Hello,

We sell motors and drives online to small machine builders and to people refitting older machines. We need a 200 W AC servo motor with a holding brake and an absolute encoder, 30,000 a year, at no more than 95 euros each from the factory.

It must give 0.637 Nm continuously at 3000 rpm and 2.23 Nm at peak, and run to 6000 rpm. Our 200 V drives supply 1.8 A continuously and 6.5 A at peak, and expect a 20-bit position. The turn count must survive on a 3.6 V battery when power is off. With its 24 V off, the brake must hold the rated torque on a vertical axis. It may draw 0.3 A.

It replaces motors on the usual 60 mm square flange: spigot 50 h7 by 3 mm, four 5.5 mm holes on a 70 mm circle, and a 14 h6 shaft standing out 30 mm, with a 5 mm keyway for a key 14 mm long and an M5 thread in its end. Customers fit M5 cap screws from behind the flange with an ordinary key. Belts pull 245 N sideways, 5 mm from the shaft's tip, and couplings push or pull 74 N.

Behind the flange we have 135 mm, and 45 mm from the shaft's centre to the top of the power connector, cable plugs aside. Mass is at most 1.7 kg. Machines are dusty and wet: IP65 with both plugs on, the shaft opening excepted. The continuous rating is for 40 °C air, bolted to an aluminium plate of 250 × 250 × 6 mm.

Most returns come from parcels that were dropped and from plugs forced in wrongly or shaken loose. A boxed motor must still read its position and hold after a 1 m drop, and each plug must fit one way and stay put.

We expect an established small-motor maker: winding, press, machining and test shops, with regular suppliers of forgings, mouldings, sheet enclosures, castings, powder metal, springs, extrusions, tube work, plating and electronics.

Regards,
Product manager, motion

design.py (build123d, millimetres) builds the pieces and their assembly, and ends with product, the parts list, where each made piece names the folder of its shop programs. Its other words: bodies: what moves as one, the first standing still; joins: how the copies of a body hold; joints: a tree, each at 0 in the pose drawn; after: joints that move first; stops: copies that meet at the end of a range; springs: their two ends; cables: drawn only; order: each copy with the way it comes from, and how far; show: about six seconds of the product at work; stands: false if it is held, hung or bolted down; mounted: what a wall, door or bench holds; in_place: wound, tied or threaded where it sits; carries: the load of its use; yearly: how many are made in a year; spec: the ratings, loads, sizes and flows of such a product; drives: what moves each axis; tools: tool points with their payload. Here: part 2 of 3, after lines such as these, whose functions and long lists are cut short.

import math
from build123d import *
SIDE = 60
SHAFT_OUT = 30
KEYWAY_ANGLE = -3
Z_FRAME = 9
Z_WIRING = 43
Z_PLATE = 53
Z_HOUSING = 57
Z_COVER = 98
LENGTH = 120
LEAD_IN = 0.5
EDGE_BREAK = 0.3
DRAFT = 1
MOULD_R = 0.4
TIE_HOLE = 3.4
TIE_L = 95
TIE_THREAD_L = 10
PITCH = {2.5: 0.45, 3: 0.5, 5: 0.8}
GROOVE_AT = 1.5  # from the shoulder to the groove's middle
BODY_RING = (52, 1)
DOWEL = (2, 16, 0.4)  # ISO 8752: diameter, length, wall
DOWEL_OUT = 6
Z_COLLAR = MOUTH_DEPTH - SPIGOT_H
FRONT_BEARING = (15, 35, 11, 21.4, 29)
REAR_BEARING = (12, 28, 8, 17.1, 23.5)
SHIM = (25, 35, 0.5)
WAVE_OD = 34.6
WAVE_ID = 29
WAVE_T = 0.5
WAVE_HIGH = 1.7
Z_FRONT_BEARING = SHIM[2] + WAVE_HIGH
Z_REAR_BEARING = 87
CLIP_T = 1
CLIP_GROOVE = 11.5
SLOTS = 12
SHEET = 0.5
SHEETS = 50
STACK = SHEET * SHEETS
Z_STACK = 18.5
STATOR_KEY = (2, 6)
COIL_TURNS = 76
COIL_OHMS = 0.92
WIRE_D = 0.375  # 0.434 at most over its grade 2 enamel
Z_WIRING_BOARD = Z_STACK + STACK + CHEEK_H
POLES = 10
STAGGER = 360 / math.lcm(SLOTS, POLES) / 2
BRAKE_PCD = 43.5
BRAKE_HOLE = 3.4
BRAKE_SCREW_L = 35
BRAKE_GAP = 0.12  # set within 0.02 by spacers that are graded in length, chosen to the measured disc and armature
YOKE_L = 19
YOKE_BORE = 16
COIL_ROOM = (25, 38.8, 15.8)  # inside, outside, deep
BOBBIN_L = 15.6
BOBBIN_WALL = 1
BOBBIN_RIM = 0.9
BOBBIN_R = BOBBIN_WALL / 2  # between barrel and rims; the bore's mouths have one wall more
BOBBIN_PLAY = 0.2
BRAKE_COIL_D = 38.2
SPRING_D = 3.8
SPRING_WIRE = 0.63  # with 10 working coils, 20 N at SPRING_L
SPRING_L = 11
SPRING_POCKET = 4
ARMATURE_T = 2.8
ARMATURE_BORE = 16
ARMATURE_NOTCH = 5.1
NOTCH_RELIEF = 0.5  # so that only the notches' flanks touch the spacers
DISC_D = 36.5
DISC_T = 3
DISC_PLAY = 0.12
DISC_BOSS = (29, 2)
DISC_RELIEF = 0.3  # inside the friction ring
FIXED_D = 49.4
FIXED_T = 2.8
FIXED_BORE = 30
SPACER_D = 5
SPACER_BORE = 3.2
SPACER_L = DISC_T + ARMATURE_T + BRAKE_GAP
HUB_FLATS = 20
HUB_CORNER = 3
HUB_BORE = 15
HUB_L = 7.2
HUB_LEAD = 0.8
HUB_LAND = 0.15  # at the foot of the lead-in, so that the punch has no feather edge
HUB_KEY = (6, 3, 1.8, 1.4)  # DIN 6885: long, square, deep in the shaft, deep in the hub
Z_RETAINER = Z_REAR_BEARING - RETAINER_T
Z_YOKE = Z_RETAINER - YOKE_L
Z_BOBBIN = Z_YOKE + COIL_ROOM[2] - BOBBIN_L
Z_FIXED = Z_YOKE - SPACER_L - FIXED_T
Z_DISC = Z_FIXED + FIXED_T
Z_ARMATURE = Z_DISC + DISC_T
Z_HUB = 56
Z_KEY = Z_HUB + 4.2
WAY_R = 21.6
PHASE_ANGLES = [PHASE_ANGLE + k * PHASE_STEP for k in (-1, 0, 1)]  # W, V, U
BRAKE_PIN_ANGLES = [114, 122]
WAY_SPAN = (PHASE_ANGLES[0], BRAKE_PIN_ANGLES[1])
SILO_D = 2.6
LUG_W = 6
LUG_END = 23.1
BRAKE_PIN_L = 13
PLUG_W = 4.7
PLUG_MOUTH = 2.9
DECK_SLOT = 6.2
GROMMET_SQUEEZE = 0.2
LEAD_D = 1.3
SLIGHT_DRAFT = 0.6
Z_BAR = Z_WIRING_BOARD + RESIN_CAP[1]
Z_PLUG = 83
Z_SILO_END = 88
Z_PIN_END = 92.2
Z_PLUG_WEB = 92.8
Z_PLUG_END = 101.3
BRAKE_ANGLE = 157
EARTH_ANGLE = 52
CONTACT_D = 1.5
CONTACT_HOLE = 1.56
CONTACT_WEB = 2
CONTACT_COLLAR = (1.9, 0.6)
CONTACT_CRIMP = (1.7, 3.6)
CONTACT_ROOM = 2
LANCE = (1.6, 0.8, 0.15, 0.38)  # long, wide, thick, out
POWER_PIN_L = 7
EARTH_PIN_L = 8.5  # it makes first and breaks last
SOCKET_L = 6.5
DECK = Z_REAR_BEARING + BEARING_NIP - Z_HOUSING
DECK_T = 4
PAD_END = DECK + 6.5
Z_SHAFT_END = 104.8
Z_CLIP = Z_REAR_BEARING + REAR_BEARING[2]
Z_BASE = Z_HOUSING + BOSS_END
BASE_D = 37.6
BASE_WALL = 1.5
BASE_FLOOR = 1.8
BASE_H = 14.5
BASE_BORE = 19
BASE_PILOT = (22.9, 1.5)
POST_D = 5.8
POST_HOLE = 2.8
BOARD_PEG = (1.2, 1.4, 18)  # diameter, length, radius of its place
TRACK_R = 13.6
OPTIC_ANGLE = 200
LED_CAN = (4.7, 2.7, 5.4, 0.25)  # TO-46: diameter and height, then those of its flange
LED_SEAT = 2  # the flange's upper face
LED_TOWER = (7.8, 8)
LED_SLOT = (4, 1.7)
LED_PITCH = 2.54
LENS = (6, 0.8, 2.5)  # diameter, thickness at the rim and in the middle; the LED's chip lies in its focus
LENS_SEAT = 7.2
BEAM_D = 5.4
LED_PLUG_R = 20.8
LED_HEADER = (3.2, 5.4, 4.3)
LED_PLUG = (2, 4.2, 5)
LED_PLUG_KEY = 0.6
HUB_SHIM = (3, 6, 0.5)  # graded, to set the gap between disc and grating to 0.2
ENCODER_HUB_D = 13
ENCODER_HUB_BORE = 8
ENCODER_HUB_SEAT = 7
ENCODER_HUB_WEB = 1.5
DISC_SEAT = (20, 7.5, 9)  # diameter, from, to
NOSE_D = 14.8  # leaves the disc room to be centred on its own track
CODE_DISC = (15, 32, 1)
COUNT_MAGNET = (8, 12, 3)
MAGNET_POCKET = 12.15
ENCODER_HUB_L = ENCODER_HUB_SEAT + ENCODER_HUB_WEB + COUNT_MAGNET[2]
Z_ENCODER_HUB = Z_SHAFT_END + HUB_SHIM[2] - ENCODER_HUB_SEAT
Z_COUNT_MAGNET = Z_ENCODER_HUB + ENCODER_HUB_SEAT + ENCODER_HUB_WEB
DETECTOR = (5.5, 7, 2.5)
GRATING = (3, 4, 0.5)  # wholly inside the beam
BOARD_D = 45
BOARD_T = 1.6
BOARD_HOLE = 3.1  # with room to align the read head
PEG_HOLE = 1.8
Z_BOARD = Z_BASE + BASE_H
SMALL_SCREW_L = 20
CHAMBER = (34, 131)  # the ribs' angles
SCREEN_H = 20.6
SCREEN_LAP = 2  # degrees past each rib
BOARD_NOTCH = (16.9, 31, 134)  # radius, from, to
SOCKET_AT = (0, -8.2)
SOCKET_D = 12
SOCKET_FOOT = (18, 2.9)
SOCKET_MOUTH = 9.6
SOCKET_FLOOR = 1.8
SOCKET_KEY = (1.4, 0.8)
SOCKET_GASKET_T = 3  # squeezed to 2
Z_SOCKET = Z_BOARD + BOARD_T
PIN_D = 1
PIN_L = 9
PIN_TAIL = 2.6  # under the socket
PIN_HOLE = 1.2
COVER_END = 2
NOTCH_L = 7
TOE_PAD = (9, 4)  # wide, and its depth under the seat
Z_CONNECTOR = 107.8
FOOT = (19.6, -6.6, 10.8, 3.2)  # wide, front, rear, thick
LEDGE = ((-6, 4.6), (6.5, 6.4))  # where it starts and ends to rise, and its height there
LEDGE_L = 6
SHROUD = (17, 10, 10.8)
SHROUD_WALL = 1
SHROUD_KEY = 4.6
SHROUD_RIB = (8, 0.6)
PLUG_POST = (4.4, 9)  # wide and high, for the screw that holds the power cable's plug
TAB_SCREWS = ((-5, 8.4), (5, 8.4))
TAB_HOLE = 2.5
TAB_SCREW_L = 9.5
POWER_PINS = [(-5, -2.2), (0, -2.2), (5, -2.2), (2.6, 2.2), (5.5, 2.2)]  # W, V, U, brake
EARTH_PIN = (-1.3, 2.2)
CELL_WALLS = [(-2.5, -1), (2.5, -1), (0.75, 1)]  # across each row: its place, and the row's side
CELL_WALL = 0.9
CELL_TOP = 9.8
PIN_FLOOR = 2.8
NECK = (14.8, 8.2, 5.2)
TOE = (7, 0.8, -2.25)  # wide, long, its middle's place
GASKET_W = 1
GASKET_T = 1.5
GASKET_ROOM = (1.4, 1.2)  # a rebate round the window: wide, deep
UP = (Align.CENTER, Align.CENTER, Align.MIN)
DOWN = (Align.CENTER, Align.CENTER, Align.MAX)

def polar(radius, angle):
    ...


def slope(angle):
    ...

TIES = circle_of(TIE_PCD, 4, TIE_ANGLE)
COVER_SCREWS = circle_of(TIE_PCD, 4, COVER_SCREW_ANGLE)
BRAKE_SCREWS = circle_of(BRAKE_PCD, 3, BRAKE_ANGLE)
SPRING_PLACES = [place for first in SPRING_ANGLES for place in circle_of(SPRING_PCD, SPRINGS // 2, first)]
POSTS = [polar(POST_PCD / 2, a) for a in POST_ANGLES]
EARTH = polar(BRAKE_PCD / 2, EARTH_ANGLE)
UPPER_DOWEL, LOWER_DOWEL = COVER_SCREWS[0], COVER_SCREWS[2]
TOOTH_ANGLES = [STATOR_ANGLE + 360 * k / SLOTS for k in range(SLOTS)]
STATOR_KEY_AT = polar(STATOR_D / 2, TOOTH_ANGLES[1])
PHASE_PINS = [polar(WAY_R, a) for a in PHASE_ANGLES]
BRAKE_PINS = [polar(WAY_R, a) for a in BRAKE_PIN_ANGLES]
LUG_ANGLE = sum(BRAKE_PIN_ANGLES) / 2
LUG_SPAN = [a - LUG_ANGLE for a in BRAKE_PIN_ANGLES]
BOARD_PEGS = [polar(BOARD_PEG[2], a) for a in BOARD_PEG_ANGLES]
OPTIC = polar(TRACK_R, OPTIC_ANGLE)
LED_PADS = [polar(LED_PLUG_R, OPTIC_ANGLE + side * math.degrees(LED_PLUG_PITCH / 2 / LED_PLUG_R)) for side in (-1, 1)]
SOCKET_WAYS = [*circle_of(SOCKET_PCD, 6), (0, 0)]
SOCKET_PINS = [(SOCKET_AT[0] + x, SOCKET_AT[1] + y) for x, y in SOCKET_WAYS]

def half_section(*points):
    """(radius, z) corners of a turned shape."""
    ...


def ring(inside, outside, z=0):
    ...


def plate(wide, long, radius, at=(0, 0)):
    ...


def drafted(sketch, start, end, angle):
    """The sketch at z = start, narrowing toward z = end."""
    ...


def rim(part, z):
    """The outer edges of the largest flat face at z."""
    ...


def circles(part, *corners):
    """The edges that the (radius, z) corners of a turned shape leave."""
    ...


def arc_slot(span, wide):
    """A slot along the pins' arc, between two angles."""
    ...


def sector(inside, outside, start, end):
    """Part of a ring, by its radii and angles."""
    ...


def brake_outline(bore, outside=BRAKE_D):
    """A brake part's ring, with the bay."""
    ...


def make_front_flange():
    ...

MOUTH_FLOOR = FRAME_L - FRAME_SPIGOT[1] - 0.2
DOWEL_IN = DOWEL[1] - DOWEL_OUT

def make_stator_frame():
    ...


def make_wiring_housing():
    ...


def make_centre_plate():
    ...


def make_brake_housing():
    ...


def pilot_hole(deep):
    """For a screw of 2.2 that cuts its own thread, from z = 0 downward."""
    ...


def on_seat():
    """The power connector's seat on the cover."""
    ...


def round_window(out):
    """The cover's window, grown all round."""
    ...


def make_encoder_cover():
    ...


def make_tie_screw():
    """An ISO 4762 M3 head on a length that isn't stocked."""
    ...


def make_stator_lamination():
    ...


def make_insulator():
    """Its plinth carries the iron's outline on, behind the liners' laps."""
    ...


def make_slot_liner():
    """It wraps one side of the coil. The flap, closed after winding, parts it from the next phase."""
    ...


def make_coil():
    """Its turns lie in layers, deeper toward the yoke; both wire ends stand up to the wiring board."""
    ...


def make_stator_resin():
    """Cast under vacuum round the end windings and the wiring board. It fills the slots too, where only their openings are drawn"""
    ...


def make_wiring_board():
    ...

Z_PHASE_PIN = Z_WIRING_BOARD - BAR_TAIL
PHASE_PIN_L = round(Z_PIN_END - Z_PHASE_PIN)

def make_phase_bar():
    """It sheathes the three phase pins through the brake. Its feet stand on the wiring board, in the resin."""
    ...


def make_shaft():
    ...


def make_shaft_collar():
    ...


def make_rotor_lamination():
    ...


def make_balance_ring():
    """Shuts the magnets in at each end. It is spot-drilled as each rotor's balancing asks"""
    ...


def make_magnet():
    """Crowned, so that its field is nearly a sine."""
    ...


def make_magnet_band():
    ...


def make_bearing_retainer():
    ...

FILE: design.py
def make_brake_yoke():
    with BuildPart() as yoke:
        extrude(brake_outline(YOKE_BORE), YOKE_L)
        extrude(ring(*COIL_ROOM[:2]), COIL_ROOM[2], mode=Mode.SUBTRACT)
        with Locations(*BRAKE_SCREWS):
            Hole(BRAKE_HOLE / 2)
        with Locations(*SPRING_PLACES):
            Cylinder(SPRING_POCKET / 2, SPRING_L - BRAKE_GAP, align=UP, mode=Mode.SUBTRACT)
    return yoke.part


BOBBIN_BORE = COIL_ROOM[0] + BOBBIN_PLAY
BOBBIN_CORE = BOBBIN_BORE + 2 * BOBBIN_WALL + 0.2
BOBBIN_D = COIL_ROOM[1] - 2 * BOBBIN_PLAY


def make_brake_bobbin():
    """A lug on its rear rim carries the coil's two pins, in a sheath."""
    bore, core, outer = BOBBIN_BORE / 2, BOBBIN_CORE / 2, BOBBIN_D / 2
    mouth, root = bore + BOBBIN_L * slope(SLIGHT_DRAFT), core + BOBBIN_WALL
    with BuildPart() as bobbin:
        revolve(half_section((mouth, 0), (outer, 0), (outer, BOBBIN_RIM), (core, BOBBIN_WALL), (core, BOBBIN_L - BOBBIN_WALL),
                             (outer, BOBBIN_L - BOBBIN_RIM), (outer, BOBBIN_L), (bore, BOBBIN_L)))
        fillet(circles(bobbin.part, (core, BOBBIN_WALL), (core, BOBBIN_L - BOBBIN_WALL)), BOBBIN_R)
        fillet(circles(bobbin.part, (mouth, 0), (bore, BOBBIN_L)), BOBBIN_R + BOBBIN_WALL)
        with Locations((root, 0, BOBBIN_L)):
            Box(LUG_END - root, LUG_W, BOBBIN_RIM, align=(Align.MIN, Align.CENTER, Align.MAX))
        add(drafted(arc_slot(LUG_SPAN, SILO_D + 0.1), BOBBIN_L, Z_SILO_END - Z_BOBBIN, SLIGHT_DRAFT))
        with Locations(*[polar(WAY_R, a) for a in LUG_SPAN]):
            Hole(PIN_D / 2)
    return bobbin.part


def make_brake_coil():
    with BuildPart() as coil:
        extrude(ring(BOBBIN_CORE, BRAKE_COIL_D, BOBBIN_WALL), BOBBIN_L - 2 * BOBBIN_WALL)
        fillet(coil.edges().filter_by(GeomType.CIRCLE).group_by(SortBy.RADIUS)[0], BOBBIN_R)
    return coil.part


def make_brake_spring():
    with BuildPart() as spring:
        extrude(ring(SPRING_D - 2 * SPRING_WIRE, SPRING_D), SPRING_L)
    return spring.part


def armature_outline():
    """Its three notches ride on the spacers, which take the torque."""
    with BuildSketch() as outline:
        add(brake_outline(ARMATURE_BORE))
        with PolarLocations(BRAKE_PCD / 2 + SPACER_D / 2 - NOTCH_RELIEF, 3, BRAKE_ANGLE):
            SlotCenterToCenter(SPACER_D, ARMATURE_NOTCH, mode=Mode.SUBTRACT)
    return outline.sketch


def make_armature():
    with BuildPart() as armature:
        extrude(armature_outline(), ARMATURE_T)
    return armature.part


def make_friction_disc(stock=0):
    """It bears on a ring at its rim. Its faces are finished after moulding, since its thickness sets the brake's gap, and its hole is broached."""
    (boss, long), hole = DISC_BOSS, HUB_FLATS + DISC_PLAY - 2 * stock
    outer, ring_r, rear, floor = DISC_D / 2, FIXED_BORE / 2, DISC_T + stock, DISC_T - DISC_RELIEF
    with BuildPart() as disc:
        revolve(half_section((0, -long), (boss / 2 + stock, -long), (boss / 2 + stock, -stock), (outer, -stock), (outer - (rear + stock) * slope(DRAFT), rear),
                             (ring_r + stock, rear), (ring_r - DISC_RELIEF, floor), (0, floor)))
        add(drafted(plate(hole + 2 * (LEAD_IN + stock), hole + 2 * (LEAD_IN + stock), HUB_CORNER + LEAD_IN), -long, LEAD_IN + stock - long, 45), mode=Mode.SUBTRACT)
        if stock:
            add(drafted(plate(hole, hole, HUB_CORNER - stock), LEAD_IN + stock - long, floor, SLIGHT_DRAFT), mode=Mode.SUBTRACT)
        else:
            extrude(plate(hole, hole, HUB_CORNER), DISC_T, both=True, mode=Mode.SUBTRACT)
    return disc.part


def make_fixed_plate():
    with BuildPart() as fixed:
        extrude(brake_outline(FIXED_BORE, FIXED_D), FIXED_T)
        with Locations(*BRAKE_SCREWS):
            Hole(BRAKE_HOLE / 2)
    return fixed.part


def make_brake_spacer():
    with BuildPart() as spacer:
        extrude(ring(SPACER_BORE, SPACER_D), SPACER_L)
    return spacer.part


def hub_bore(d):
    """The brake hub's bore, its keyway toward a corner."""
    with BuildSketch() as bore:
        Circle(d / 2)
        Rectangle(HUB_BORE / 2 + HUB_KEY[3], HUB_KEY[1] + 0.02, align=(Align.MIN, Align.CENTER))
    return bore.sketch


def make_brake_hub():
    with BuildPart() as hub:
        with BuildSketch():
            RectangleRounded(HUB_FLATS, HUB_FLATS, HUB_CORNER, rotation=45)
        extrude(amount=HUB_L - HUB_LEAD)
        add(drafted(Rot(0, 0, 45) * plate(HUB_FLATS - 2 * HUB_LAND, HUB_FLATS - 2 * HUB_LAND, HUB_CORNER - HUB_LAND), HUB_L - HUB_LEAD, HUB_L, 45))
        extrude(hub_bore(HUB_BORE), HUB_L, mode=Mode.SUBTRACT)
    return hub.part


def make_lead_grommet():
    """It lines the deck's slot, grips the lead plug, and keeps the lining's dust from the rear."""
    with BuildPart() as grommet:
        extrude(arc_slot(WAY_SPAN, DECK_SLOT + 2 * GROMMET_SQUEEZE), DECK_T, dir=(0, 0, 1))
        chamfer(rim(grommet.part, 0), 1, 2 * GROMMET_SQUEEZE)
        extrude(arc_slot(WAY_SPAN, PLUG_W - 0.2), DECK_T, dir=(0, 0, 1), mode=Mode.SUBTRACT)
    return grommet.part


def make_lead_plug():
    """Five ways, which fit the pins one way only. Its mouths close over the pins' sheaths."""
    front, rear = Z_PLUG - Z_PLUG_WEB, Z_PLUG_END - Z_PLUG_WEB
    back = rear - CONTACT_WEB
    with BuildSketch() as mouths:
        with Locations(*PHASE_PINS):
            Circle(PLUG_MOUTH / 2)
        add(arc_slot(BRAKE_PIN_ANGLES, PLUG_MOUTH))
    with BuildPart() as plug:
        for end in front, rear:
            add(drafted(arc_slot(WAY_SPAN, PLUG_W), 0, end, SLIGHT_DRAFT))
        chamfer(rim(plug.part, front), EDGE_BREAK)
        add(drafted(mouths.sketch, front, 0, SLIGHT_DRAFT), mode=Mode.SUBTRACT)
        with Locations(*[(x, y, CONTACT_WEB) for x, y in (*PHASE_PINS, *BRAKE_PINS)]):
            Cone(CONTACT_ROOM / 2, CONTACT_ROOM / 2 + back * slope(SLIGHT_DRAFT), back, align=UP, mode=Mode.SUBTRACT)
            Hole(CONTACT_HOLE / 2)
    return plug.part


# ---------------------------------------------------------------- encoder and connectors


def make_encoder_hub():
    barrel, bore, pocket, nose = ENCODER_HUB_D / 2, ENCODER_HUB_BORE / 2, MAGNET_POCKET / 2, NOSE_D / 2
    seat, under, over = DISC_SEAT
    floor, end = ENCODER_HUB_SEAT + ENCODER_HUB_WEB, ENCODER_HUB_L
    with BuildPart() as hub:
        revolve(half_section((bore + EDGE_BREAK, 0), (barrel - EDGE_BREAK, 0), (barrel, EDGE_BREAK), (barrel, under), (seat / 2, under), (seat / 2, over), (nose, over),
                             (nose, end - EDGE_BREAK), (nose - EDGE_BREAK, end), (pocket, end), (pocket, floor), (TIE_HOLE / 2, floor),
                             (TIE_HOLE / 2, ENCODER_HUB_SEAT), (bore, ENCODER_HUB_SEAT), (bore, EDGE_BREAK)))
    return hub.part


def led_room():
    """The LED goes in from the front; its leads leave by a slot."""
    can, high, flange, thick = LED_CAN
    with BuildPart() as room:
        with Locations((TRACK_R, 0, LED_SEAT)):
            Cone(flange / 2 + 0.15, flange / 2 + 0.1, LED_SEAT + BASE_PILOT[1], align=DOWN)
        with Locations((TRACK_R, 0)):
            Cone(can / 2 + 0.1, can / 2 + 0.04, LED_SEAT + high - thick, align=UP)
        add(drafted(plate(BASE_D / 2 - TRACK_R + 1, LED_SLOT[0] - 0.2, 0.3, ((BASE_D / 2 + TRACK_R + 1) / 2, 0)), 0, LED_SLOT[1], DRAFT))
    return Rot(0, 0, OPTIC_ANGLE) * room.part


def make_encoder_base():
    outer, bore, lean = BASE_D / 2, BASE_BORE / 2, BASE_H * slope(0.6)
    pilot, pilot_l = BASE_PILOT
    with BuildPart() as base:
        revolve(half_section((bore, -pilot_l), (pilot / 2 - EDGE_BREAK, -pilot_l), (pilot / 2, EDGE_BREAK - pilot_l), (pilot / 2, 0), (outer, 0), (outer - lean, BASE_H),
                             (outer - BASE_WALL, BASE_H), (outer - BASE_WALL - lean, BASE_FLOOR), (bore + 0.1, BASE_FLOOR)))
        fillet(circles(base.part, (outer - BASE_WALL - lean, BASE_FLOOR)), MOULD_R)
        with Locations(*POSTS):
            Cone(POST_D / 2, POST_D / 2 - lean, BASE_H, align=UP)
        add(drafted(sector(outer - BASE_WALL, outer - lean, CHAMBER[0] - SCREEN_LAP, CHAMBER[1] + SCREEN_LAP), BASE_H, SCREEN_H, SLIGHT_DRAFT))
        with Locations(Rot(0, 0, OPTIC_ANGLE)):
            add(drafted(plate(LED_TOWER[0] + 0.2, LED_TOWER[0], 2, (TRACK_R + 0.1, 0)), 0, LED_TOWER[1], SLIGHT_DRAFT))
        with Locations((*OPTIC, LED_TOWER[1])):
            Cone(BEAM_D / 2, BEAM_D / 2 + 0.05, LED_TOWER[1] - LED_SEAT - LED_CAN[1] + LED_CAN[3], align=DOWN, mode=Mode.SUBTRACT)
            Cylinder(LENS[0] / 2 + 0.03, LED_TOWER[1] - LENS_SEAT, align=DOWN, mode=Mode.SUBTRACT)
        with Locations(*[(x, y, BASE_H) for x, y in BOARD_PEGS]):
            Cone(BOARD_PEG[0] / 2, BOARD_PEG[0] / 2 - 0.1, BOARD_PEG[1], align=UP)
        with Locations(*POSTS):
            Cone(POST_HOLE / 2 + lean, POST_HOLE / 2, BASE_H, align=UP, mode=Mode.SUBTRACT)
        add(led_room(), mode=Mode.SUBTRACT)
    return base.part


def board_outline():
    """Notched for the power leads' chamber."""
    radius, start, end = BOARD_NOTCH
    with BuildSketch() as outline:
        Circle(BOARD_D / 2)
        add(sector(radius, BOARD_D, start, end), mode=Mode.SUBTRACT)
        fillet([v for v in outline.vertices() if math.hypot(v.X, v.Y) < radius + 0.01], 0.5)
    return outline.sketch


def make_encoder_board():
    with BuildPart() as board:
        extrude(board_outline(), BOARD_T)
        for places, d in (POSTS, BOARD_HOLE), (BOARD_PEGS, PEG_HOLE), (SOCKET_PINS, PIN_HOLE):
            with Locations(*places):
                Hole(d / 2)
    return board.part


def make_encoder_socket():
    foot, shoulder = SOCKET_FOOT
    high, mouth = LENGTH - Z_SOCKET, SOCKET_MOUTH / 2
    with BuildPart() as socket:
        revolve(half_section((0, 0), (foot / 2, 0), (foot / 2 - 0.1, shoulder), (SOCKET_D / 2, shoulder), (SOCKET_D / 2 - 0.05, high - EDGE_BREAK),
                             (SOCKET_D / 2 - EDGE_BREAK, high), (mouth, high), (mouth - 0.1, SOCKET_FLOOR), (0, SOCKET_FLOOR)))
        fillet(circles(socket.part, (mouth - 0.1, SOCKET_FLOOR), (SOCKET_D / 2, shoulder)), MOULD_R)
        add(drafted(plate(SOCKET_KEY[0], 2 * SOCKET_KEY[1], 0.3, (0, mouth)), SOCKET_FLOOR, high, DRAFT))
        with Locations(*SOCKET_WAYS):
            Hole(PIN_D / 2)
    return socket.part


def shroud_outline(inset):
    """Its notched corner keys the plug."""
    with BuildSketch() as outline:
        Rectangle(SHROUD[0] - 2 * inset, SHROUD[1] - 2 * inset)
        with Locations((-SHROUD[0] / 2, SHROUD[1] / 2)):
            Rectangle(2 * (SHROUD_KEY + inset), 2 * (SHROUD_KEY + inset), mode=Mode.SUBTRACT)
        fillet(outline.vertices(), 1 - inset / 2)
    return outline.sketch


def connector_cells():
    with BuildSketch() as cells:
        add(shroud_outline(SHROUD_WALL))
        with Locations((0, SHROUD[1] / 2 - SHROUD_KEY)):
            Rectangle(SHROUD[0], SHROUD_WALL, align=(Align.CENTER, Align.MAX), mode=Mode.SUBTRACT)
        with Locations(*[(x, side * SHROUD[1] / 4) for x, side in CELL_WALLS]):
            Rectangle(CELL_WALL, SHROUD[1] / 2, mode=Mode.SUBTRACT)
    return cells.sketch


CONTACT_SEAT = PIN_FLOOR - CONTACT_WEB


def contact_rooms():
    """A bore from below for each contact's crimp; a seventh, blind, thins the neck under the notch."""
    deep = NECK[2] + CONTACT_SEAT
    with BuildPart() as rooms:
        with Locations(*[(x, y, CONTACT_SEAT) for x, y in (*POWER_PINS, EARTH_PIN, (POWER_PINS[0][0], EARTH_PIN[1]))]):
            Cone(CONTACT_ROOM / 2 + deep * slope(SLIGHT_DRAFT), CONTACT_ROOM / 2, deep, align=DOWN)
    return rooms.part


def make_power_connector():
    wide, front, rear, thick = FOOT
    (x0, low), (x1, high) = LEDGE
    post_y, toe_top = TAB_SCREWS[0][1], -TOE_PAD[1] - 0.02
    with BuildPart() as connector:
        add(drafted(plate(wide, LEDGE_L, 1, (0, front + LEDGE_L / 2)), 0, high, DRAFT))
        with BuildSketch(Plane.XZ):
            Polygon((-wide, low), (x0, low), (x1, high), (-wide, high), align=None)
        extrude(amount=wide, both=True, mode=Mode.SUBTRACT)
        add(drafted(plate(wide, rear - front, 1, (0, (front + rear) / 2)), 0, thick, DRAFT))
        add(drafted(shroud_outline(0), thick, SHROUD[2], SLIGHT_DRAFT))
        add(drafted(plate(SHROUD_RIB[0], 2 * SHROUD_RIB[1], 0.3, (0, -SHROUD[1] / 2)), thick, SHROUD[2], DRAFT))
        add(drafted(plate(PLUG_POST[0], PLUG_POST[0] + 1.6, 1, (0, post_y - 0.8)), thick, PLUG_POST[1], DRAFT))
        add(drafted(plate(*NECK[:2], 0.8), 0, -NECK[2], SLIGHT_DRAFT))
        with Locations((TOE[2], -NECK[1] / 2, toe_top)):
            Box(TOE[0], 2 * TOE[1], NECK[2] + toe_top, align=DOWN)
        with Locations((0, post_y, PLUG_POST[1])):
            add(pilot_hole(PLUG_POST[1] - SHROUD_WALL), mode=Mode.SUBTRACT)
        add(drafted(connector_cells(), SHROUD[2], PIN_FLOOR, SLIGHT_DRAFT), mode=Mode.SUBTRACT)
        add(drafted(shroud_outline(SHROUD_WALL), SHROUD[2], CELL_TOP, SLIGHT_DRAFT), mode=Mode.SUBTRACT)
        add(contact_rooms(), mode=Mode.SUBTRACT)
        with Locations(*POWER_PINS, EARTH_PIN):
            Hole(CONTACT_HOLE / 2)
        with Locations(*TAB_SCREWS):
            Hole(TAB_HOLE / 2)
    return connector.part


def make_socket_gasket():
    with BuildPart() as gasket:
        extrude(ring(SOCKET_D, SOCKET_FOOT[0]), SOCKET_GASKET_T)
    return gasket.part


def make_connector_gasket():
    outer = GASKET_ROOM[0] - 0.05
    with BuildPart() as gasket:
        extrude(round_window(outer), GASKET_T)
        extrude(round_window(outer - GASKET_W), GASKET_T, mode=Mode.SUBTRACT)
    return gasket.part


# ---------------------------------------------------------------- bought parts


def make_inner_ring(bore, outside, wide, inner, outer):
    with BuildPart() as race:
        extrude(ring(bore, inner), wide)
        chamfer(race.edges().filter_by(GeomType.CIRCLE).group_by(SortBy.RADIUS)[0], EDGE_BREAK)
        with Locations((0, 0, wide / 2)):
            Torus((bore + outside) / 4, wide / 4, mode=Mode.SUBTRACT)
    return race.part


def make_outer_ring(bore, outside, wide, inner, outer):
    """With its balls and seals."""
    with BuildPart() as race:
        extrude(ring(outer, outside), wide)
        chamfer(race.edges().filter_by(GeomType.CIRCLE).group_by(SortBy.RADIUS)[-1], EDGE_BREAK)
        extrude(ring(inner + 0.1, outer, EDGE_BREAK), wide - 2 * EDGE_BREAK)
        with Locations((0, 0, wide / 2)):
            Torus((bore + outside) / 4, wide / 4 - 0.02)
    return race.part


def make_front_bearing_inner():
    return make_inner_ring(*FRONT_BEARING)


def make_front_bearing_outer():
    return make_outer_ring(*FRONT_BEARING)


def make_rear_bearing_inner():
    return make_inner_ring(*REAR_BEARING)


def make_rear_bearing_outer():
    return make_outer_ring(*REAR_BEARING)


def make_flat_ring(inside, outside, thick):
    with BuildPart() as flat:
        extrude(ring(inside, outside), thick)
    return flat.part


def make_wave_washer():
    turns = [math.radians(10 * k) for k in range(36)]
    wave = (WAVE_HIGH - WAVE_T) / 2
    edges = [Edge.make_spline([(d / 2 * math.cos(a), d / 2 * math.sin(a), wave + wave * math.cos(3 * a)) for a in turns], periodic=True) for d in (WAVE_ID, WAVE_OD)]
    with BuildPart() as washer:
        extrude(Face.make_surface_from_curves(*edges), amount=WAVE_T, dir=(0, 0, 1))
    return washer.part


def make_circlip():
    inner, lug, back, eye, wide, gap = CLIP_GROOVE / 2, 3.3, 1.8, 1.7, 3.4, 3.3  # DIN 471 12 x 1
    across = (gap + wide) / 2
    with BuildPart() as clip:
        with BuildSketch() as flat:
            with Locations((0, 0.2 * back)):
                Circle(inner + 0.8 * back)
            with Locations((-across, -0.6 * inner), (across, -0.6 * inner)):
                Rectangle(wide, inner + lug, align=(Align.CENTER, Align.MAX))
            Circle(inner + lug, mode=Mode.INTERSECT)
            Circle(inner, mode=Mode.SUBTRACT)
            Rectangle(gap, inner + 2 * lug, align=(Align.CENTER, Align.MAX), mode=Mode.SUBTRACT)
            fillet(flat.vertices(), 0.15 * back)
            down = math.sqrt((inner + lug - eye) ** 2 - across**2)
            with Locations((-across, -down), (across, -down)):
                Circle(eye / 2, mode=Mode.SUBTRACT)
        extrude(amount=CLIP_T)
    return clip.part


def make_hub_key():
    with BuildPart() as key:
        with BuildSketch():
            SlotOverall(*HUB_KEY[:2])
        extrude(amount=HUB_KEY[1])
        chamfer(rim(key.part, 0) + rim(key.part, HUB_KEY[1]), 0.2)
    return key.part


def make_o_ring(bore, cord):
    with BuildPart() as seal:
        Torus((bore + cord) / 2, cord / 2)
    return seal.part


def shank(d, long):
    return half_section((0, 0), (d / 2, 0), (d / 2, 0.12 * d - long), (0.38 * d, -long), (0, -long))


def make_cap_screw(d, long):
    """ISO 4762."""
    head, key = {2.5: (4.5, 2), 3: (5.5, 2.5)}[d]
    with BuildPart() as screw:
        Cylinder(head / 2, d, align=UP)
        chamfer(rim(screw.part, d), 0.09 * d)
        revolve(shank(d, long))
        with BuildSketch(Plane.XY.offset(d)):
            RegularPolygon(key / 2, 6, major_radius=False)
        extrude(amount=-0.55 * d, mode=Mode.SUBTRACT)
    return screw.part


def make_button_screw(long):
    """ISO 7380 M3."""
    with BuildPart() as screw:
        revolve(half_section((0, 0), (2.85, 0), (2.85, 0.25), (2.6, 0.66), (2.1, 1.25), (1.4, 1.65), (0, 1.65)))
        revolve(shank(3, long))
        with BuildSketch(Plane.XY.offset(1.65)):
            RegularPolygon(1, 6, major_radius=False)
        extrude(amount=-1, mode=Mode.SUBTRACT)
    return screw.part


def make_connector_screw():
    """Pan head, 2.2, cuts its own thread."""
    with BuildPart() as screw:
        revolve(half_section((0, -TAB_SCREW_L), (0.2, -TAB_SCREW_L), (1.1, 1.76 - TAB_SCREW_L), (1.1, 0), (2.1, 0), (2.1, 1.06), (1.4, 1.83), (0, 1.83)))
        with Locations((0, 0, 1.83)):
            Box(2.2, 0.5, 1, align=DOWN, mode=Mode.SUBTRACT)
            Box(0.5, 2.2, 1, align=DOWN, mode=Mode.SUBTRACT)
    return screw.part


LOCK_WASHER = (3.4, 5.6, 1)  # DIN 7980, pressed flat
TAG_RING = (3.2, 5.5, 0.5)
TAG_BEND = 4.4  # from the screw
TAG_BARREL = (2.2, 4, 8.5)  # diameter, from, to


def make_earth_tag():
    """A ring lug; the earth lead is crimped in its upright barrel."""
    hole, wide, thick = TAG_RING
    barrel, start, end = TAG_BARREL
    with BuildPart() as tag:
        Cylinder(wide / 2, thick, align=UP)
        Box(TAG_BEND, barrel, thick, align=(Align.MIN, Align.CENTER, Align.MIN))
        Hole(hole / 2)
        with Locations((TAG_BEND, 0)):
            Box(thick, barrel - thick, start, align=UP)
        with Locations((TAG_BEND, 0, start)):
            Cylinder(barrel / 2, end - start, align=UP)
        with Locations((TAG_BEND, 0, start + thick)):
            Cylinder(LEAD_D / 2, end - start, align=UP, mode=Mode.SUBTRACT)
    return tag.part


def make_crimp_contact(long, socket=False):
    """Its collar's shoulder lies at z = 0, its mating end toward +z."""
    reach, wide, thick, out = LANCE
    barrel, root = CONTACT_D / 2, CONTACT_WEB + reach
    with BuildPart() as contact:
        Cylinder(CONTACT_CRIMP[0] / 2, CONTACT_CRIMP[1], align=DOWN)
        Cylinder(CONTACT_COLLAR[0] / 2, CONTACT_COLLAR[1], align=DOWN)
        Cylinder(barrel, long if socket else root + 0.2, align=UP)
        with Locations((0, 0, long)):
            if socket:
                Cylinder(PIN_D / 2 - 0.01, long - CONTACT_WEB, align=DOWN, mode=Mode.SUBTRACT)
            else:
                Cylinder(PIN_D / 2, long, align=DOWN)
                chamfer(rim(contact.part, long), 0.2)
        with BuildSketch(Plane.XZ):
            for side in -1, 1:
                lance = [(barrel - thick, root), (barrel + out - thick, CONTACT_WEB + 0.02), (barrel + out, CONTACT_WEB + 0.02), (barrel, root)]
                Polygon(*[(side * x, z) for x, z in lance[::side]], align=None)
        extrude(amount=wide / 2, both=True)
    return contact.part


def make_spring_pin():
    d, long, wall = DOWEL
    with BuildPart() as pin:
        Cylinder(d / 2, long, align=UP)
        chamfer(pin.edges().filter_by(GeomType.CIRCLE), 0.2)
        Hole(d / 2 - wall)
        Box(0.24, d, long, align=(Align.CENTER, Align.MAX, Align.MIN), mode=Mode.SUBTRACT)
    return pin.part


def make_lock_washer():
    with BuildPart() as washer:
        extrude(ring(*LOCK_WASHER[:2]), LOCK_WASHER[2])
        Box(LOCK_WASHER[1], 0.25, LOCK_WASHER[2], align=(Align.MIN, Align.CENTER, Align.MIN), mode=Mode.SUBTRACT)
    return washer.part


def make_led():
    can, high, flange, thick = LED_CAN
    with BuildPart() as led:
        Cylinder(can / 2, high, align=UP)
        Cylinder(flange / 2, thick, align=UP)
        with GridLocations(LED_PITCH, 0, 2, 1):
            Cylinder(0.22, 1.2, align=DOWN)
    return led.part


def make_lens():
    d, edge, middle = LENS
    with BuildPart() as lens:
        with BuildSketch(Plane.XZ):
            with BuildLine():
                Polyline((0, middle), (0, 0), (d / 2, 0), (d / 2, edge))
                TangentArc((0, middle), (d / 2, edge), tangent=(1, 0))
            make_face()
        revolve()
    return lens.part


def led_plug_outline(play=0):
    with BuildSketch() as outline:
        Rectangle(LED_PLUG[0] + play, LED_PLUG[1] + play)
        chamfer(outline.vertices().group_by(Axis.X)[-1], LED_PLUG_KEY)
    return outline.sketch


def make_led_header():
    with BuildPart() as header:
        Box(*LED_HEADER, align=DOWN)
        extrude(Pos(0, 0, -1) * led_plug_outline(-0.04), -LED_HEADER[2], mode=Mode.SUBTRACT)
    return header.part


def make_led_plug():
    with BuildPart() as plug:
        extrude(led_plug_outline(), -LED_PLUG[2])
    return plug.part


def make_block(long, wide, high):
    with BuildPart() as block:
        Box(long, wide, high, align=DOWN)
    return block.part


def make_pin(d, long):
    with BuildPart() as pin:
        Cylinder(d / 2, long, align=UP)
        chamfer(pin.edges().filter_by(GeomType.CIRCLE), 0.2)
    return pin.part


# ---------------------------------------------------------------- assembly

MOTOR = Plane((0, 0, SIDE / 2), x_dir=(-1, 0, 0), z_dir=(0, 1, 0)).location


def at(z, place=(0, 0), turn=0, flip=False):
    return MOTOR * Pos(*place, z) * Rot(0, 0, turn) * Rot(180 * flip, 0, 0)


def on_rotor(z, turn=0):
    return at(z, turn=KEYWAY_ANGLE + turn)


def on_cover(z, place=(0, 0)):
    return at(Z_COVER) * on_seat().location * Pos(*place, z)


def spot(z, place=(0, 0)):
    return [round(v, 3) for v in at(z, place).position]


Z_MIDDLE = Z_STACK + STACK / 2
Z_PAD = Z_HOUSING + PAD_END
Z_LED = Z_BASE + LED_SEAT - LED_CAN[3]
Z_CONTACT = Z_PLUG_WEB + CONTACT_WEB
PIN_ANGLES = [*PHASE_ANGLES, *BRAKE_PIN_ANGLES]
ON_TAG = at(Z_PAD, EARTH, EARTH_ANGLE - 90)
ON_HEADER = at(Z_BOARD, polar(LED_PLUG_R, OPTIC_ANGLE), OPTIC_ANGLE)


def in_core(z, rear):
    """The rotor's two packs lie back to back, their pegs outward."""
    return at(Z_MIDDLE + (z if rear else -z), turn=KEYWAY_ANGLE, flip=not rear)


def pole_angle(k):
    return 360 * k / POLES + STAGGER * (k // POLES - 0.5)


if __name__ == "__main__":
    lamination, insulator, liner, coil = make_stator_lamination(), make_insulator(), make_slot_liner(), make_coil()
    disc, magnet, spring, spacer, dowel = make_rotor_lamination(), make_magnet(), make_brake_spring(), make_brake_spacer(), make_spring_pin()
    pin, phase_pin, brake_pin = make_pin(PIN_D, PIN_L), make_pin(PIN_D, PHASE_PIN_L), make_pin(PIN_D, BRAKE_PIN_L)
    power_pin, plug_socket = make_crimp_contact(POWER_PIN_L), make_crimp_contact(SOCKET_L, socket=True)
    body_ring, tie_screw, small_screw = make_o_ring(*BODY_RING), make_tie_screw(), make_cap_screw(2.5, SMALL_SCREW_L)
    balance_ring, brake_screw, connector_screw = make_balance_ring(), make_button_screw(BRAKE_SCREW_L), make_connector_screw()
    assembly = Compound(children=[
        at(0) * make_front_flange(),  # Front flange-1
        at(Z_FRAME) * make_stator_frame(),  # Stator frame-1

        at(Z_WIRING) * make_wiring_housing(),  # Wiring housing-1
        at(Z_PLATE) * make_centre_plate(),  # Centre plate-1
        at(Z_HOUSING) * make_brake_housing(),  # Brake housing-1
        at(Z_COVER) * make_encoder_cover(),  # Encoder cover-1
        *[at(z) * body_ring for z in (Z_FRAME + GROOVE_AT, Z_PLATE - GROOVE_AT, Z_HOUSING + GROOVE_AT, Z_COVER + GROOVE_AT)],  # Housing O-ring
        *[at(Z_COVER, place) * tie_screw for place in TIES],  # Tie screw
        *[at(LENGTH - NOTCH_L, place) * small_screw for place in COVER_SCREWS],  # Cover screw
        at(Z_FRAME - DOWEL_OUT, LOWER_DOWEL) * dowel,  # Housing pin-1
        at(Z_WIRING - DOWEL_IN, UPPER_DOWEL) * dowel,  # Housing pin-2
        at(Z_HOUSING - DOWEL_IN, LOWER_DOWEL) * dowel,  # Housing pin-3
        at(Z_FRAME + MOUTH_FLOOR - STATOR_KEY[1], STATOR_KEY_AT) * make_pin(*STATOR_KEY),  # Stator key-1
        *[at(Z_STACK + k * SHEET, turn=a) * lamination for a in TOOTH_ANGLES for k in range(SHEETS)],  # Stator lamination
        *[at(z, turn=a, flip=z == Z_STACK) * insulator for a in TOOTH_ANGLES for z in (Z_STACK, Z_STACK + STACK)],  # Insulator
        *[at(Z_MIDDLE, turn=a, flip=flip) * liner for a in TOOTH_ANGLES for flip in (False, True)],  # Slot liner
        *[at(Z_MIDDLE, turn=a) * coil for a in TOOTH_ANGLES],  # Stator coil
        at(Z_MIDDLE) * make_stator_resin(),  # Stator resin-1
        at(Z_WIRING_BOARD) * make_wiring_board(),  # Wiring board-1
        at(Z_BAR) * make_phase_bar(),  # Phase bar-1
        *[at(Z_PHASE_PIN, place) * phase_pin for place in PHASE_PINS],  # Phase pin
        on_rotor(0) * make_shaft(),  # Shaft-1
        on_rotor(Z_COLLAR) * make_shaft_collar(),  # Shaft collar-1
        *[in_core(k * SHEET, rear) * disc for rear in (False, True) for k in range(SHEETS // 2)],  # Rotor lamination
        *[on_rotor(Z_STACK + k // POLES * STACK / 2, pole_angle(k)) * magnet for k in range(2 * POLES)],  # Rotor magnet
        *[in_core(STACK / 2, rear) * balance_ring for rear in (False, True)],  # Balance ring
        on_rotor(Z_STACK) * make_magnet_band(),  # Magnet band-1
        at(0) * make_flat_ring(*SHIM),  # Shim-1
        at(SHIM[2]) * make_wave_washer(),  # Wave washer-1
        on_rotor(Z_FRONT_BEARING) * make_front_bearing_inner(),  # Front bearing inner-1
        at(Z_FRONT_BEARING) * make_front_bearing_outer(),  # Front bearing outer-1
        on_rotor(Z_REAR_BEARING) * make_rear_bearing_inner(),  # Rear bearing inner-1
        at(Z_REAR_BEARING) * make_rear_bearing_outer(),  # Rear bearing outer-1
        on_rotor(Z_CLIP) * make_circlip(),  # Circlip-1
        at(Z_RETAINER) * make_bearing_retainer(),  # Bearing retainer-1
        at(Z_YOKE) * make_brake_yoke(),  # Brake yoke-1
        at(Z_BOBBIN, turn=LUG_ANGLE) * make_brake_bobbin(),  # Brake bobbin-1
        *[at(Z_PIN_END - BRAKE_PIN_L, place) * brake_pin for place in BRAKE_PINS],  # Brake pin
        at(Z_BOBBIN) * make_brake_coil(),  # Brake coil-1
        *[at(Z_YOKE - BRAKE_GAP, place) * spring for place in SPRING_PLACES],  # Brake spring
        at(Z_ARMATURE) * make_armature(),  # Armature-1
        on_rotor(Z_DISC, 45) * make_friction_disc(),  # Friction disc-1
        at(Z_FIXED) * make_fixed_plate(),  # Fixed plate-1
        *[at(Z_DISC, place) * spacer for place in BRAKE_SCREWS],  # Brake spacer
        *[at(Z_FIXED, place, flip=True) * brake_screw for place in BRAKE_SCREWS],  # Brake screw
        on_rotor(Z_HUB) * make_brake_hub(),  # Brake hub-1
        on_rotor(Z_KEY) * Location((HUB_BORE / 2 - HUB_KEY[2], 0, 0), (0, 90, 0)) * make_hub_key(),  # Hub key-1
        at(Z_HOUSING + DECK) * make_lead_grommet(),  # Lead grommet-1
        at(Z_PLUG_WEB) * make_lead_plug(),  # Lead plug-1
        *[at(Z_CONTACT, polar(WAY_R, a), a, flip=True) * plug_socket for a in PIN_ANGLES],  # Plug socket
        ON_TAG * make_earth_tag(),  # Earth tag-1
        at(Z_PAD + TAG_RING[2], EARTH) * make_lock_washer(),  # Lock washer-1
        at(Z_PAD + TAG_RING[2] + LOCK_WASHER[2], EARTH) * make_button_screw(6),  # Earth screw-1
        at(Z_BASE) * make_encoder_base(),  # Encoder base-1
        at(Z_LED, OPTIC, OPTIC_ANGLE + 90) * make_led(),  # Infrared LED-1
        at(Z_BASE + LENS_SEAT, OPTIC) * make_lens(),  # Collimating lens-1
        ON_HEADER * make_led_header(),  # LED header-1
        ON_HEADER * Pos(0, 0, -1) * make_led_plug(),  # LED plug-1
        on_rotor(Z_SHAFT_END) * make_flat_ring(*HUB_SHIM),  # Hub shim-1
        on_rotor(Z_ENCODER_HUB) * make_encoder_hub(),  # Encoder hub-1
        on_rotor(Z_ENCODER_HUB + DISC_SEAT[2]) * make_flat_ring(*CODE_DISC),  # Code disc-1
        on_rotor(Z_COUNT_MAGNET) * make_flat_ring(*COUNT_MAGNET),  # Turn count magnet-1
        on_rotor(Z_COUNT_MAGNET) * make_cap_screw(3, 8),  # Hub screw-1
        at(Z_BOARD) * make_encoder_board(),  # Encoder board-1
        at(Z_BOARD, OPTIC, OPTIC_ANGLE) * make_block(*DETECTOR),  # Photodiode array-1
        at(Z_BOARD - DETECTOR[2], OPTIC, OPTIC_ANGLE) * make_block(*GRATING),  # Grating-1
        *[at(Z_SOCKET, place) * small_screw for place in POSTS],  # Encoder screw
        at(Z_SOCKET, SOCKET_AT) * make_encoder_socket(),  # Encoder socket-1
        at((Z_SOCKET + SOCKET_FOOT[1] + LENGTH - COVER_END - SOCKET_GASKET_T) / 2, SOCKET_AT) * make_socket_gasket(),  # Socket gasket-1
        *[at(Z_SOCKET - PIN_TAIL, place) * pin for place in SOCKET_PINS],  # Encoder pin
        on_cover(0) * make_power_connector(),  # Power connector-1
        on_cover(-(GASKET_ROOM[1] + GASKET_T) / 2) * make_connector_gasket(),  # Connector gasket-1
        *[on_cover(CONTACT_SEAT, place) * Rot(0, 0, 90) * power_pin for place in POWER_PINS],  # Power pin
        on_cover(CONTACT_SEAT, EARTH_PIN) * make_crimp_contact(EARTH_PIN_L),  # Earth pin-1
        *[on_cover(FOOT[3], place) * connector_screw for place in TAB_SCREWS],  # Connector screw
    ])


# ---------------------------------------------------------------- product

FRONT, REAR, ABOVE, BELOW = [0, -1, 0], [0, 1, 0], [0, 0, 1], [0, 0, -1]


def copies(piece, count, first=1):
    return [f"{piece}-{first + k}" for k in range(count)]


def outward(angle):
    x, y = polar(1, angle)
    return [round(-x, 4), 0, round(y, 4)]


def put(names, way=None, travel=0):
    step = {"put": [names] if isinstance(names, str) else names}
    return {**step, "from": way, "travel": travel} if way else step


def made(piece, material, finish, **more):
    return {piece: {"folder": piece.lower().replace(" ", "_"), "material": material, "finish": finish, **more}}


def bought(piece, name, material=None, finish=None, grams=None, **more):
    given = {"bought": name, "material": material, "finish": finish, "grams": grams, **more}
    return {piece: {word: value for word, value in given.items() if value is not None}}


def segment(k):
    """The laminations, insulators, liners and coil of tooth k."""
    return copies("Stator lamination", SHEETS, k * SHEETS + 1), copies("Insulator", 2, 2 * k + 1), copies("Slot liner", 2, 2 * k + 1), f"Stator coil-{k + 1}"


def pack(name, sheets, way):
    """Stacked and interlocked in the die, which a pack leaves as one."""
    return {"group": name, "steps": [put(sheets[0]), *[put(sheet, way, 3) for sheet in sheets[1:]]]}


def interlocks(sheets):
    return [[a, b, "press"] for a, b in zip(sheets, sheets[1:])]


def segment_steps(k):
    sheets, ends, liners, winding = segment(k)
    return [pack(f"stator pack {k + 1}", sheets, REAR), {"group": f"segment {k + 1}", "steps": [
        put(f"@stator pack {k + 1}"), put(liners[0], outward(TOOTH_ANGLES[k] + 90), 8), put(liners[1], outward(TOOTH_ANGLES[k] - 90), 8),
        put(ends[0], FRONT, 8), put(ends[1], REAR, 8), {"put": [winding], "in_place": "wound"}]}]


def segment_joins(k):
    sheets, ends, liners, winding = segment(k)
    # The liners are held by the winding and by the resin in the slots
    return [*interlocks(sheets), *[[film, winding, "glue"] for film in liners], [winding, "Wiring board-1", "solder"], [winding, "Stator resin-1", "glue"],
            *[[end, "Stator resin-1", "glue"] for end in ends]]


ROTOR_SHEETS = copies("Rotor lamination", SHEETS)
ROTOR_PACKS = ROTOR_SHEETS[:SHEETS // 2], ROTOR_SHEETS[SHEETS // 2:]
MAGNETS = copies("Rotor magnet", 2 * POLES)
CONNECTOR_PINS = [*copies("Power pin", 5), "Earth pin-1"]
LOCKED = [(["Hub screw-1"], "Shaft-1"), (copies("Tie screw", 4), "Front flange-1"),
          ([*copies("Brake screw", 3), *copies("Encoder screw", 3), *copies("Cover screw", 4)], "Brake housing-1")]


def lead(d, colour, *points):
    return {"d": d, "finish": colour + " plastic", "through": [["frame", point, way] for point, way in points]}


def where(place):
    return [round(v, 3) for v in place.position]


def to_pin(place):
    """Up through the connector's neck into a contact's crimp."""
    return [(where(on_cover(z, place)), ABOVE) for z in (-NECK[2], CONTACT_SEAT - CONTACT_CRIMP[1])]


def round_chamber(z, radius, angle):
    return spot(z, polar(radius, angle)), outward(angle + 90)


def plug_lead(colour, k, *between):
    return lead(LEAD_D, colour, *[(spot(z, polar(WAY_R, PIN_ANGLES[k])), REAR) for z in (Z_CONTACT + CONTACT_CRIMP[1], Z_PLUG_END)], *between, *to_pin(POWER_PINS[k]))


def earth_lead():
    return lead(LEAD_D, "green", *[(where(ON_TAG * Pos(TAG_BEND, 0, z)), REAR) for z in (TAG_BARREL[1] + TAG_RING[2], TAG_BARREL[2] + 6)],
                round_chamber(Z_CONNECTOR + 5, 21, 55), round_chamber(Z_CONNECTOR + 2.5, 20.2, 88), *to_pin(EARTH_PIN))


def coil_end(k):
    """The brake coil's wire, wrapped round a pin and soldered."""
    angle, post = BRAKE_PIN_ANGLES[k], Z_PIN_END - BRAKE_PIN_L + 1
    return lead(0.22, "orange", *[(spot(post, polar(r, angle)), outward(angle)) for r in (BRAKE_COIL_D / 2, WAY_R - PIN_D / 2)])


def led_lead(colour, k):
    side = 2 * k - 1
    leg = at(Z_BASE + LED_SLOT[1] / 2, OPTIC, OPTIC_ANGLE) * Pos(0, side * LED_PITCH / 2)
    return lead(0.6, colour, *[(where(place), outward(OPTIC_ANGLE)) for place in (leg, leg * Pos(4.5, 0))],
                (spot(Z_BASE + 4, LED_PADS[k]), REAR), (spot(Z_BOARD - 1 - LED_PLUG[2], LED_PADS[k]), REAR))


def thread(d, place, start, end):
    return {"male": False, "d": d, "pitch": PITCH[d], "from": [*place, start], "to": [*place, end]}


product = {
    "name": "AC servo motor, 200 W, 60 mm flange, with brake and absolute encoder",
    "yearly": 30000,
    "pieces": {
        **made("Front flange", "aluminium A380", "aluminium", threads=[thread(3, place, 0, Z_FRAME) for place in TIES]),
        **made("Stator frame", "aluminium 6063-T6", "#38383a paint"),
        **made("Wiring housing", "aluminium A380", "#38383a paint"),
        **made("Centre plate", "aluminium A380", "#38383a paint"),
        **made("Brake housing", "aluminium A380", "#38383a paint"),
        **made("Encoder cover", "PBT-GF30 V0", "#38383a plastic"),
        **made("Tie screw", "bolt steel 23MnB4", "blackened steel", threads=[{**thread(3, (0, 0), TIE_THREAD_L - TIE_L, -TIE_L), "male": True}]),
        **made("Stator lamination", "electrical steel M400-50A", "steel"),
        **made("Insulator", "PBT-GF30 V0", "white plastic"),
        **made("Slot liner", "PET", "white plastic", set=True),
        **made("Wiring board", "FR4", "green plastic"),
        **made("Phase bar", "PBT-GF30 V0", "white plastic"),
        **made("Lead plug", "PBT-GF30 V0", "white plastic"),
        **made("Shaft", "steel C45", "steel"),
        **made("Shaft collar", "stainless steel 303", "stainless steel"),
        **made("Rotor lamination", "electrical steel M400-50A", "steel"),
        **made("Balance ring", "stainless steel 304", "stainless steel"),
        **made("Bearing retainer", "steel DC01", "zinc steel"),
        **made("Brake yoke", "free-cutting steel 11SMnPb30", "blackened steel"),
        **made("Brake bobbin", "PBT-GF30 V0", "white plastic"),
        **made("Brake spring", "spring steel", "steel"),
        **made("Armature", "steel DC01", "nickel"),
        **made("Friction disc", "bakelite", "brown plastic"),  # a phenolic friction compound
        **made("Fixed plate", "steel DC01", "nickel"),
        **made("Brake spacer", "free-cutting steel 11SMnPb30", "steel"),
        **made("Brake hub", "sintered steel", "steel"),
        **made("Lead grommet", "rubber NBR", "black rubber"),
        **made("Encoder hub", "aluminium 6061-T6", "aluminium"),
        **made("Encoder base", "PPS-GF40", "black plastic"),
        **made("Encoder board", "FR4", "green plastic"),
        **made("Encoder socket", "PBT-GF30 V0", "black plastic"),
        **made("Power connector", "PBT-GF30 V0", "black plastic"),
        **made("Connector gasket", "rubber NBR", "black rubber"),
        **made("Socket gasket", "foam", "black foam"),  # closed-cell EPDM sponge
        # Wire, resin and tape are bought by the reel or can, and wound or poured in place
        **bought("Stator coil", f"enamelled copper wire {WIRE_D} mm, grade 2, class 155, {COIL_TURNS} turns, {COIL_OHMS} ohm", "copper", "copper", 6),
        **bought("Brake coil", "enamelled copper wire 0.19 mm, 1540 turns, 96 ohm, 24 V 6 W", "copper", "copper", 41),
        **bought("Stator resin", "epoxy potting resin, class B", "epoxy resin", "clear", 15),
        **bought("Rotor magnet", "neodymium arc magnet N42SH, 8 x 12.5 x 2.3, nickel-plated", "neodymium magnet", "nickel", 1.4),
        **bought("Magnet band", "glass-fibre banding tape, epoxy-impregnated, 25 mm", "glass fibre tape", "clear", 0.8),
        **bought("Front bearing inner", "BEARING 6202"),
        **bought("Front bearing outer", "BEARING 6202"),
        **bought("Rear bearing inner", "BEARING 6001"),
        **bought("Rear bearing outer", "BEARING 6001"),
        **bought("Wave washer", "wave spring washer for bearing 6202, 34.6 x 29 x 0.5, 2.9 high, 100 N at 1.7", "spring steel", "bright steel", 1.1, flexible=True),
        **bought("Shim", "shim ring 25 x 35 x 0.5, steel, DIN 988", "steel strip, cold rolled", "steel", 1.85),
        **bought("Circlip", "shaft circlip DIN 471 12 x 1, groove 11.5 x 1.1", "spring steel", "blackened spring steel", 0.496, flexible=True),
        **bought("Hub key", "parallel key DIN6885 A 3 x 3 x 6, steel C45", "steel C45", "bright steel", 0.38),
        **bought("Hub shim", "shim ring 3 x 6 x 0.5, steel, DIN 988", "steel strip, cold rolled", "steel", 0.083),
        **bought("Housing pin", "spring pin ISO 8752 2 x 16", "spring steel", "blackened spring steel", 0.24),
        **bought("Stator key", "ISO2338 2x6"),
        **bought("Housing O-ring", "ORING 52x1"),
        **bought("Cover screw", f"ISO4762 M2.5x{SMALL_SCREW_L}"),
        **bought("Encoder screw", f"ISO4762 M2.5x{SMALL_SCREW_L}"),
        **bought("Brake screw", f"ISO7380 M3x{BRAKE_SCREW_L}"),
        **bought("Earth screw", "ISO7380 M3x6"),
        **bought("Lock washer", "spring lock washer M3, DIN 7980, 3.1 x 5.6 x 1", "zinc steel", "zinc steel", 0.11),
        **bought("Hub screw", "ISO4762 M3x8", finish="stainless steel"),
        **bought("Connector screw", f"TAPPING 2.2x{TAB_SCREW_L}"),
        **bought("Earth tag", "crimp ring lug terminal M3, 0.5 mm2, angled 90 deg", "brass, tinned", "tinned", 0.22),
        **bought("Infrared LED", "point-source infrared LED, TO-46 with flat window, 850 nm, 20 mA, 0.03 W", "steel", "gold", 0.25),
        **bought("Collimating lens", "plano-convex lens 6 mm, focal length 6", "glass", "clear", 0.12),
        **bought("LED header", "wire-to-board connector, 2 poles, pitch 1.5, keyed, surface mount, 1 A", "PA46", "white plastic", 0.08),
        **bought("LED plug", "wire-to-board connector, 2 poles, pitch 1.5, keyed, surface mount, 1 A", "PA46", "white plastic", 0.05),
        **bought("Code disc", "chromium-on-glass code disc 32 x 15 x 1, 512 lines and absolute track, 20 bits interpolated", "glass", "clear", 1.6),
        **bought("Grating", "chromium-on-glass index grating 3 x 4 x 0.5", "glass", "clear", 0.015),
        **bought("Photodiode array", "photodiode array sensor with amplifiers, 3.3 V, surface mount, 105 C", "epoxy", "black plastic", 0.2),
        **bought("Turn count magnet", "ring magnet 12 x 8 x 3, magnetised across, neodymium N35SH", "neodymium magnet", "nickel", 1.4),
        **bought("Power pin", "crimp contact pin 1 mm with collar and lances, gold-plated, 0.5 mm2, 8 A", "phosphor bronze", "gold", 0.12),
        **bought("Earth pin", "leading crimp contact pin 1 mm with collar and lances, gold-plated, 0.5 mm2, 8 A", "phosphor bronze", "gold", 0.13),
        **bought("Plug socket", "crimp contact socket 1 mm with collar and lances, gold-plated, 0.5 mm2, 8 A", "phosphor bronze", "gold", 0.12),
        **bought("Phase pin", f"contact pin 1 x {PHASE_PIN_L}, gold-plated brass, 8 A", "brass", "gold", 0.29),
        **bought("Brake pin", f"contact pin 1 x {BRAKE_PIN_L}, gold-plated brass, 8 A", "brass", "gold", 0.09),
        **bought("Encoder pin", "contact pin 1 x 9, gold-plated brass, 8 A", "brass", "gold", 0.06),
    },
    "bodies": {
        "frame": ["Stator frame-1"],
        # The friction disc turns with the rotor, but floats along its hub
        "rotor": ["Shaft-1", "Shaft collar-1", *ROTOR_SHEETS, *MAGNETS, *copies("Balance ring", 2), "Magnet band-1", "Front bearing inner-1", "Rear bearing inner-1", "Circlip-1",
                  "Brake hub-1", "Hub key-1", "Friction disc-1", "Hub shim-1", "Encoder hub-1", "Code disc-1", "Turn count magnet-1", "Hub screw-1"],
        "armature": ["Armature-1"],
    },
    "joins": [
        *[join for k in range(SLOTS) for join in segment_joins(k)],
        # The frame is also shrunk onto the ring of segments, which no join of two copies can say
        *[["Stator resin-1", name, "glue"] for name in ("Stator frame-1", "Wiring housing-1", "Wiring board-1", "Phase bar-1")],
        *[[name, other, how] for name in copies("Phase pin", 3) for other, how in (("Phase bar-1", "overmould"), ("Wiring board-1", "solder"))],
        ["Stator key-1", "Stator frame-1", "glue"],
        ["Housing pin-1", "Stator frame-1", "press"], ["Housing pin-2", "Stator frame-1", "press"], ["Housing pin-3", "Centre plate-1", "press"],
        ["Stator frame-1", "Wiring housing-1", "glue"],  # flange sealant, on the spigot that has no O-ring
        *[join for sheets in ROTOR_PACKS for join in interlocks(sheets)],
        *[[sheet, "Shaft-1", "press"] for sheet in (*ROTOR_SHEETS, *copies("Balance ring", 2))],
        *[[name, ROTOR_SHEETS[SHEETS // 4 + k // POLES * SHEETS // 2], "glue"] for k, name in enumerate(MAGNETS)],
        *[[name, "Magnet band-1", "glue"] for name in MAGNETS],
        ["Balance ring-1", ROTOR_PACKS[0][-1], "glue"], ["Balance ring-2", ROTOR_PACKS[1][-1], "glue"],
        *[[name, "Shaft-1", "press"] for name in ("Front bearing inner-1", "Rear bearing inner-1", "Brake hub-1")],
        ["Shaft collar-1", "Shaft-1", "glue"],
        # Removable thread-locking compound
        *[[screw, nut, "glue"] for screws, nut in LOCKED for screw in screws],
        ["Brake bobbin-1", "Brake yoke-1", "glue"], ["Brake coil-1", "Brake bobbin-1", "glue"], ["Lead grommet-1", "Brake housing-1", "press"],
        *[[name, "Brake bobbin-1", "overmould"] for name in copies("Brake pin", 2)],
        *[[name, "Lead plug-1", "snap"] for name in copies("Plug socket", 5)],
        ["Lead plug-1", "Lead grommet-1", "press"],
        *[[name, "Encoder base-1", "glue"] for name in ("Infrared LED-1", "Collimating lens-1", "Encoder board-1")],
        ["LED header-1", "Encoder board-1", "solder"], ["Code disc-1", "Encoder hub-1", "glue"], ["Turn count magnet-1", "Encoder hub-1", "glue"],
        ["Photodiode array-1", "Encoder board-1", "solder"], ["Grating-1", "Photodiode array-1", "glue"],
        *[[name, "Encoder socket-1", "overmould"] for name in copies("Encoder pin", 7)],
        *[[name, "Encoder board-1", "solder"] for name in copies("Encoder pin", 7)],
        *[[name, "Power connector-1", "snap"] for name in CONNECTOR_PINS],
    ],
    "joints": [
        {"name": "shaft", "type": "hinge", "on": "frame", "moves": "rotor", "at": spot(0), "axis": FRONT, "after": {"brake": BRAKE_GAP}},
        {"name": "brake", "type": "slide", "on": "frame", "moves": "armature", "at": spot(Z_ARMATURE), "axis": REAR, "range": [0, BRAKE_GAP]},
    ],
    "stops": [{"joint": "brake", "at": 0, "between": ["Armature-1", "Friction disc-1"]}, {"joint": "brake", "at": BRAKE_GAP, "between": ["Armature-1", "Brake yoke-1"]}],
    "springs": [{"copy": f"Brake spring-{k + 1}", "from": ["armature", spot(Z_YOKE - BRAKE_GAP, place)], "to": ["frame", spot(Z_YOKE - BRAKE_GAP + SPRING_L, place)]}
                for k, place in enumerate(SPRING_PLACES)],
    "drives": [
        {"joint": "shaft", "by": ["Stator coil-1", "Rotor magnet-1"], "rated": 0.637, "peak": 2.23, "speed": 36000, "brake": True},
    ],
    "tools": [{"on": "Shaft-1", "at": spot(5 - SHAFT_OUT), "payload_kg": 25}],
    # Rails, all from the amplifier's cabinet, which also holds the fuses, the overload trip, the safe torque-off, the brake's relay and its varistor:
    #   phases, 200 V class, 1.6 A rated and 5.8 A peak: power pins 1 to 3, blue, white and red leads of 0.5 mm2, lead plug, phase pins, wiring board, coils in star
    #   brake, 24 V, 0.25 A: power pins 4 and 5, yellow leads, lead plug, brake pins, brake coil
    #   earth: earth pin, green lead, ring lug under its own screw on the brake housing
    #   encoder, 5 V, 0.1 A, and 3.6 V battery for the turn count: encoder pins, soldered in the encoder board, which feeds the LED by two leads and a plug; the board's parts are graded for 105 C
    # The connector's six leads are rated 600 V and crimped at both ends. Each has 30 mm more, folded in their chamber, to plug them in with the cover open
    "cables": [
        *[plug_lead(colour, k, round_chamber(Z_CONNECTOR + POWER_PINS[k][1], 20.6, PHASE_ANGLES[k] + 13)) for k, colour in enumerate(("blue", "white", "red"))],
        plug_lead("yellow", 3), plug_lead("yellow", 4), earth_lead(), coil_end(0), coil_end(1), led_lead("red", 0), led_lead("black", 1),
    ],
    "order": [
        *[step for k in range(SLOTS) for step in segment_steps(k)],
        pack("front pack", ROTOR_PACKS[0], FRONT), pack("rear pack", ROTOR_PACKS[1], REAR),
        # Phase bar, brake bobbin and encoder socket are moulded round their pins
        {"group": "bar", "steps": [put("Phase bar-1"), put(copies("Phase pin", 3), REAR, 45)]},
        {"group": "wiring", "steps": [put("Wiring board-1"), put("@bar", REAR, 5)]},
        {"group": "stator", "steps": [put("@segment 1"), *[put(f"@segment {k + 1}", REAR, 40) for k in range(1, SLOTS)], put("@wiring", REAR, 10)]},
        {"group": "rotor", "steps": [
            put("Shaft-1"), put("Balance ring-1", REAR, 92), put("@front pack", REAR, 90), put("@rear pack", REAR, 80),
            *[put(name, outward(KEYWAY_ANGLE + pole_angle(k)), 8) for k, name in enumerate(MAGNETS)],
            put("Balance ring-2", REAR, 65), {"put": ["Magnet band-1"], "in_place": "wound"},
            put(["Front bearing inner-1", "Front bearing outer-1"], FRONT, 50), put("Shaft collar-1", FRONT, 40)]},
        {"group": "flange", "steps": [put("Front flange-1"), put("Housing O-ring-1", REAR, 10), put("Shim-1", REAR, 20), put("Wave washer-1", REAR, 20)]},
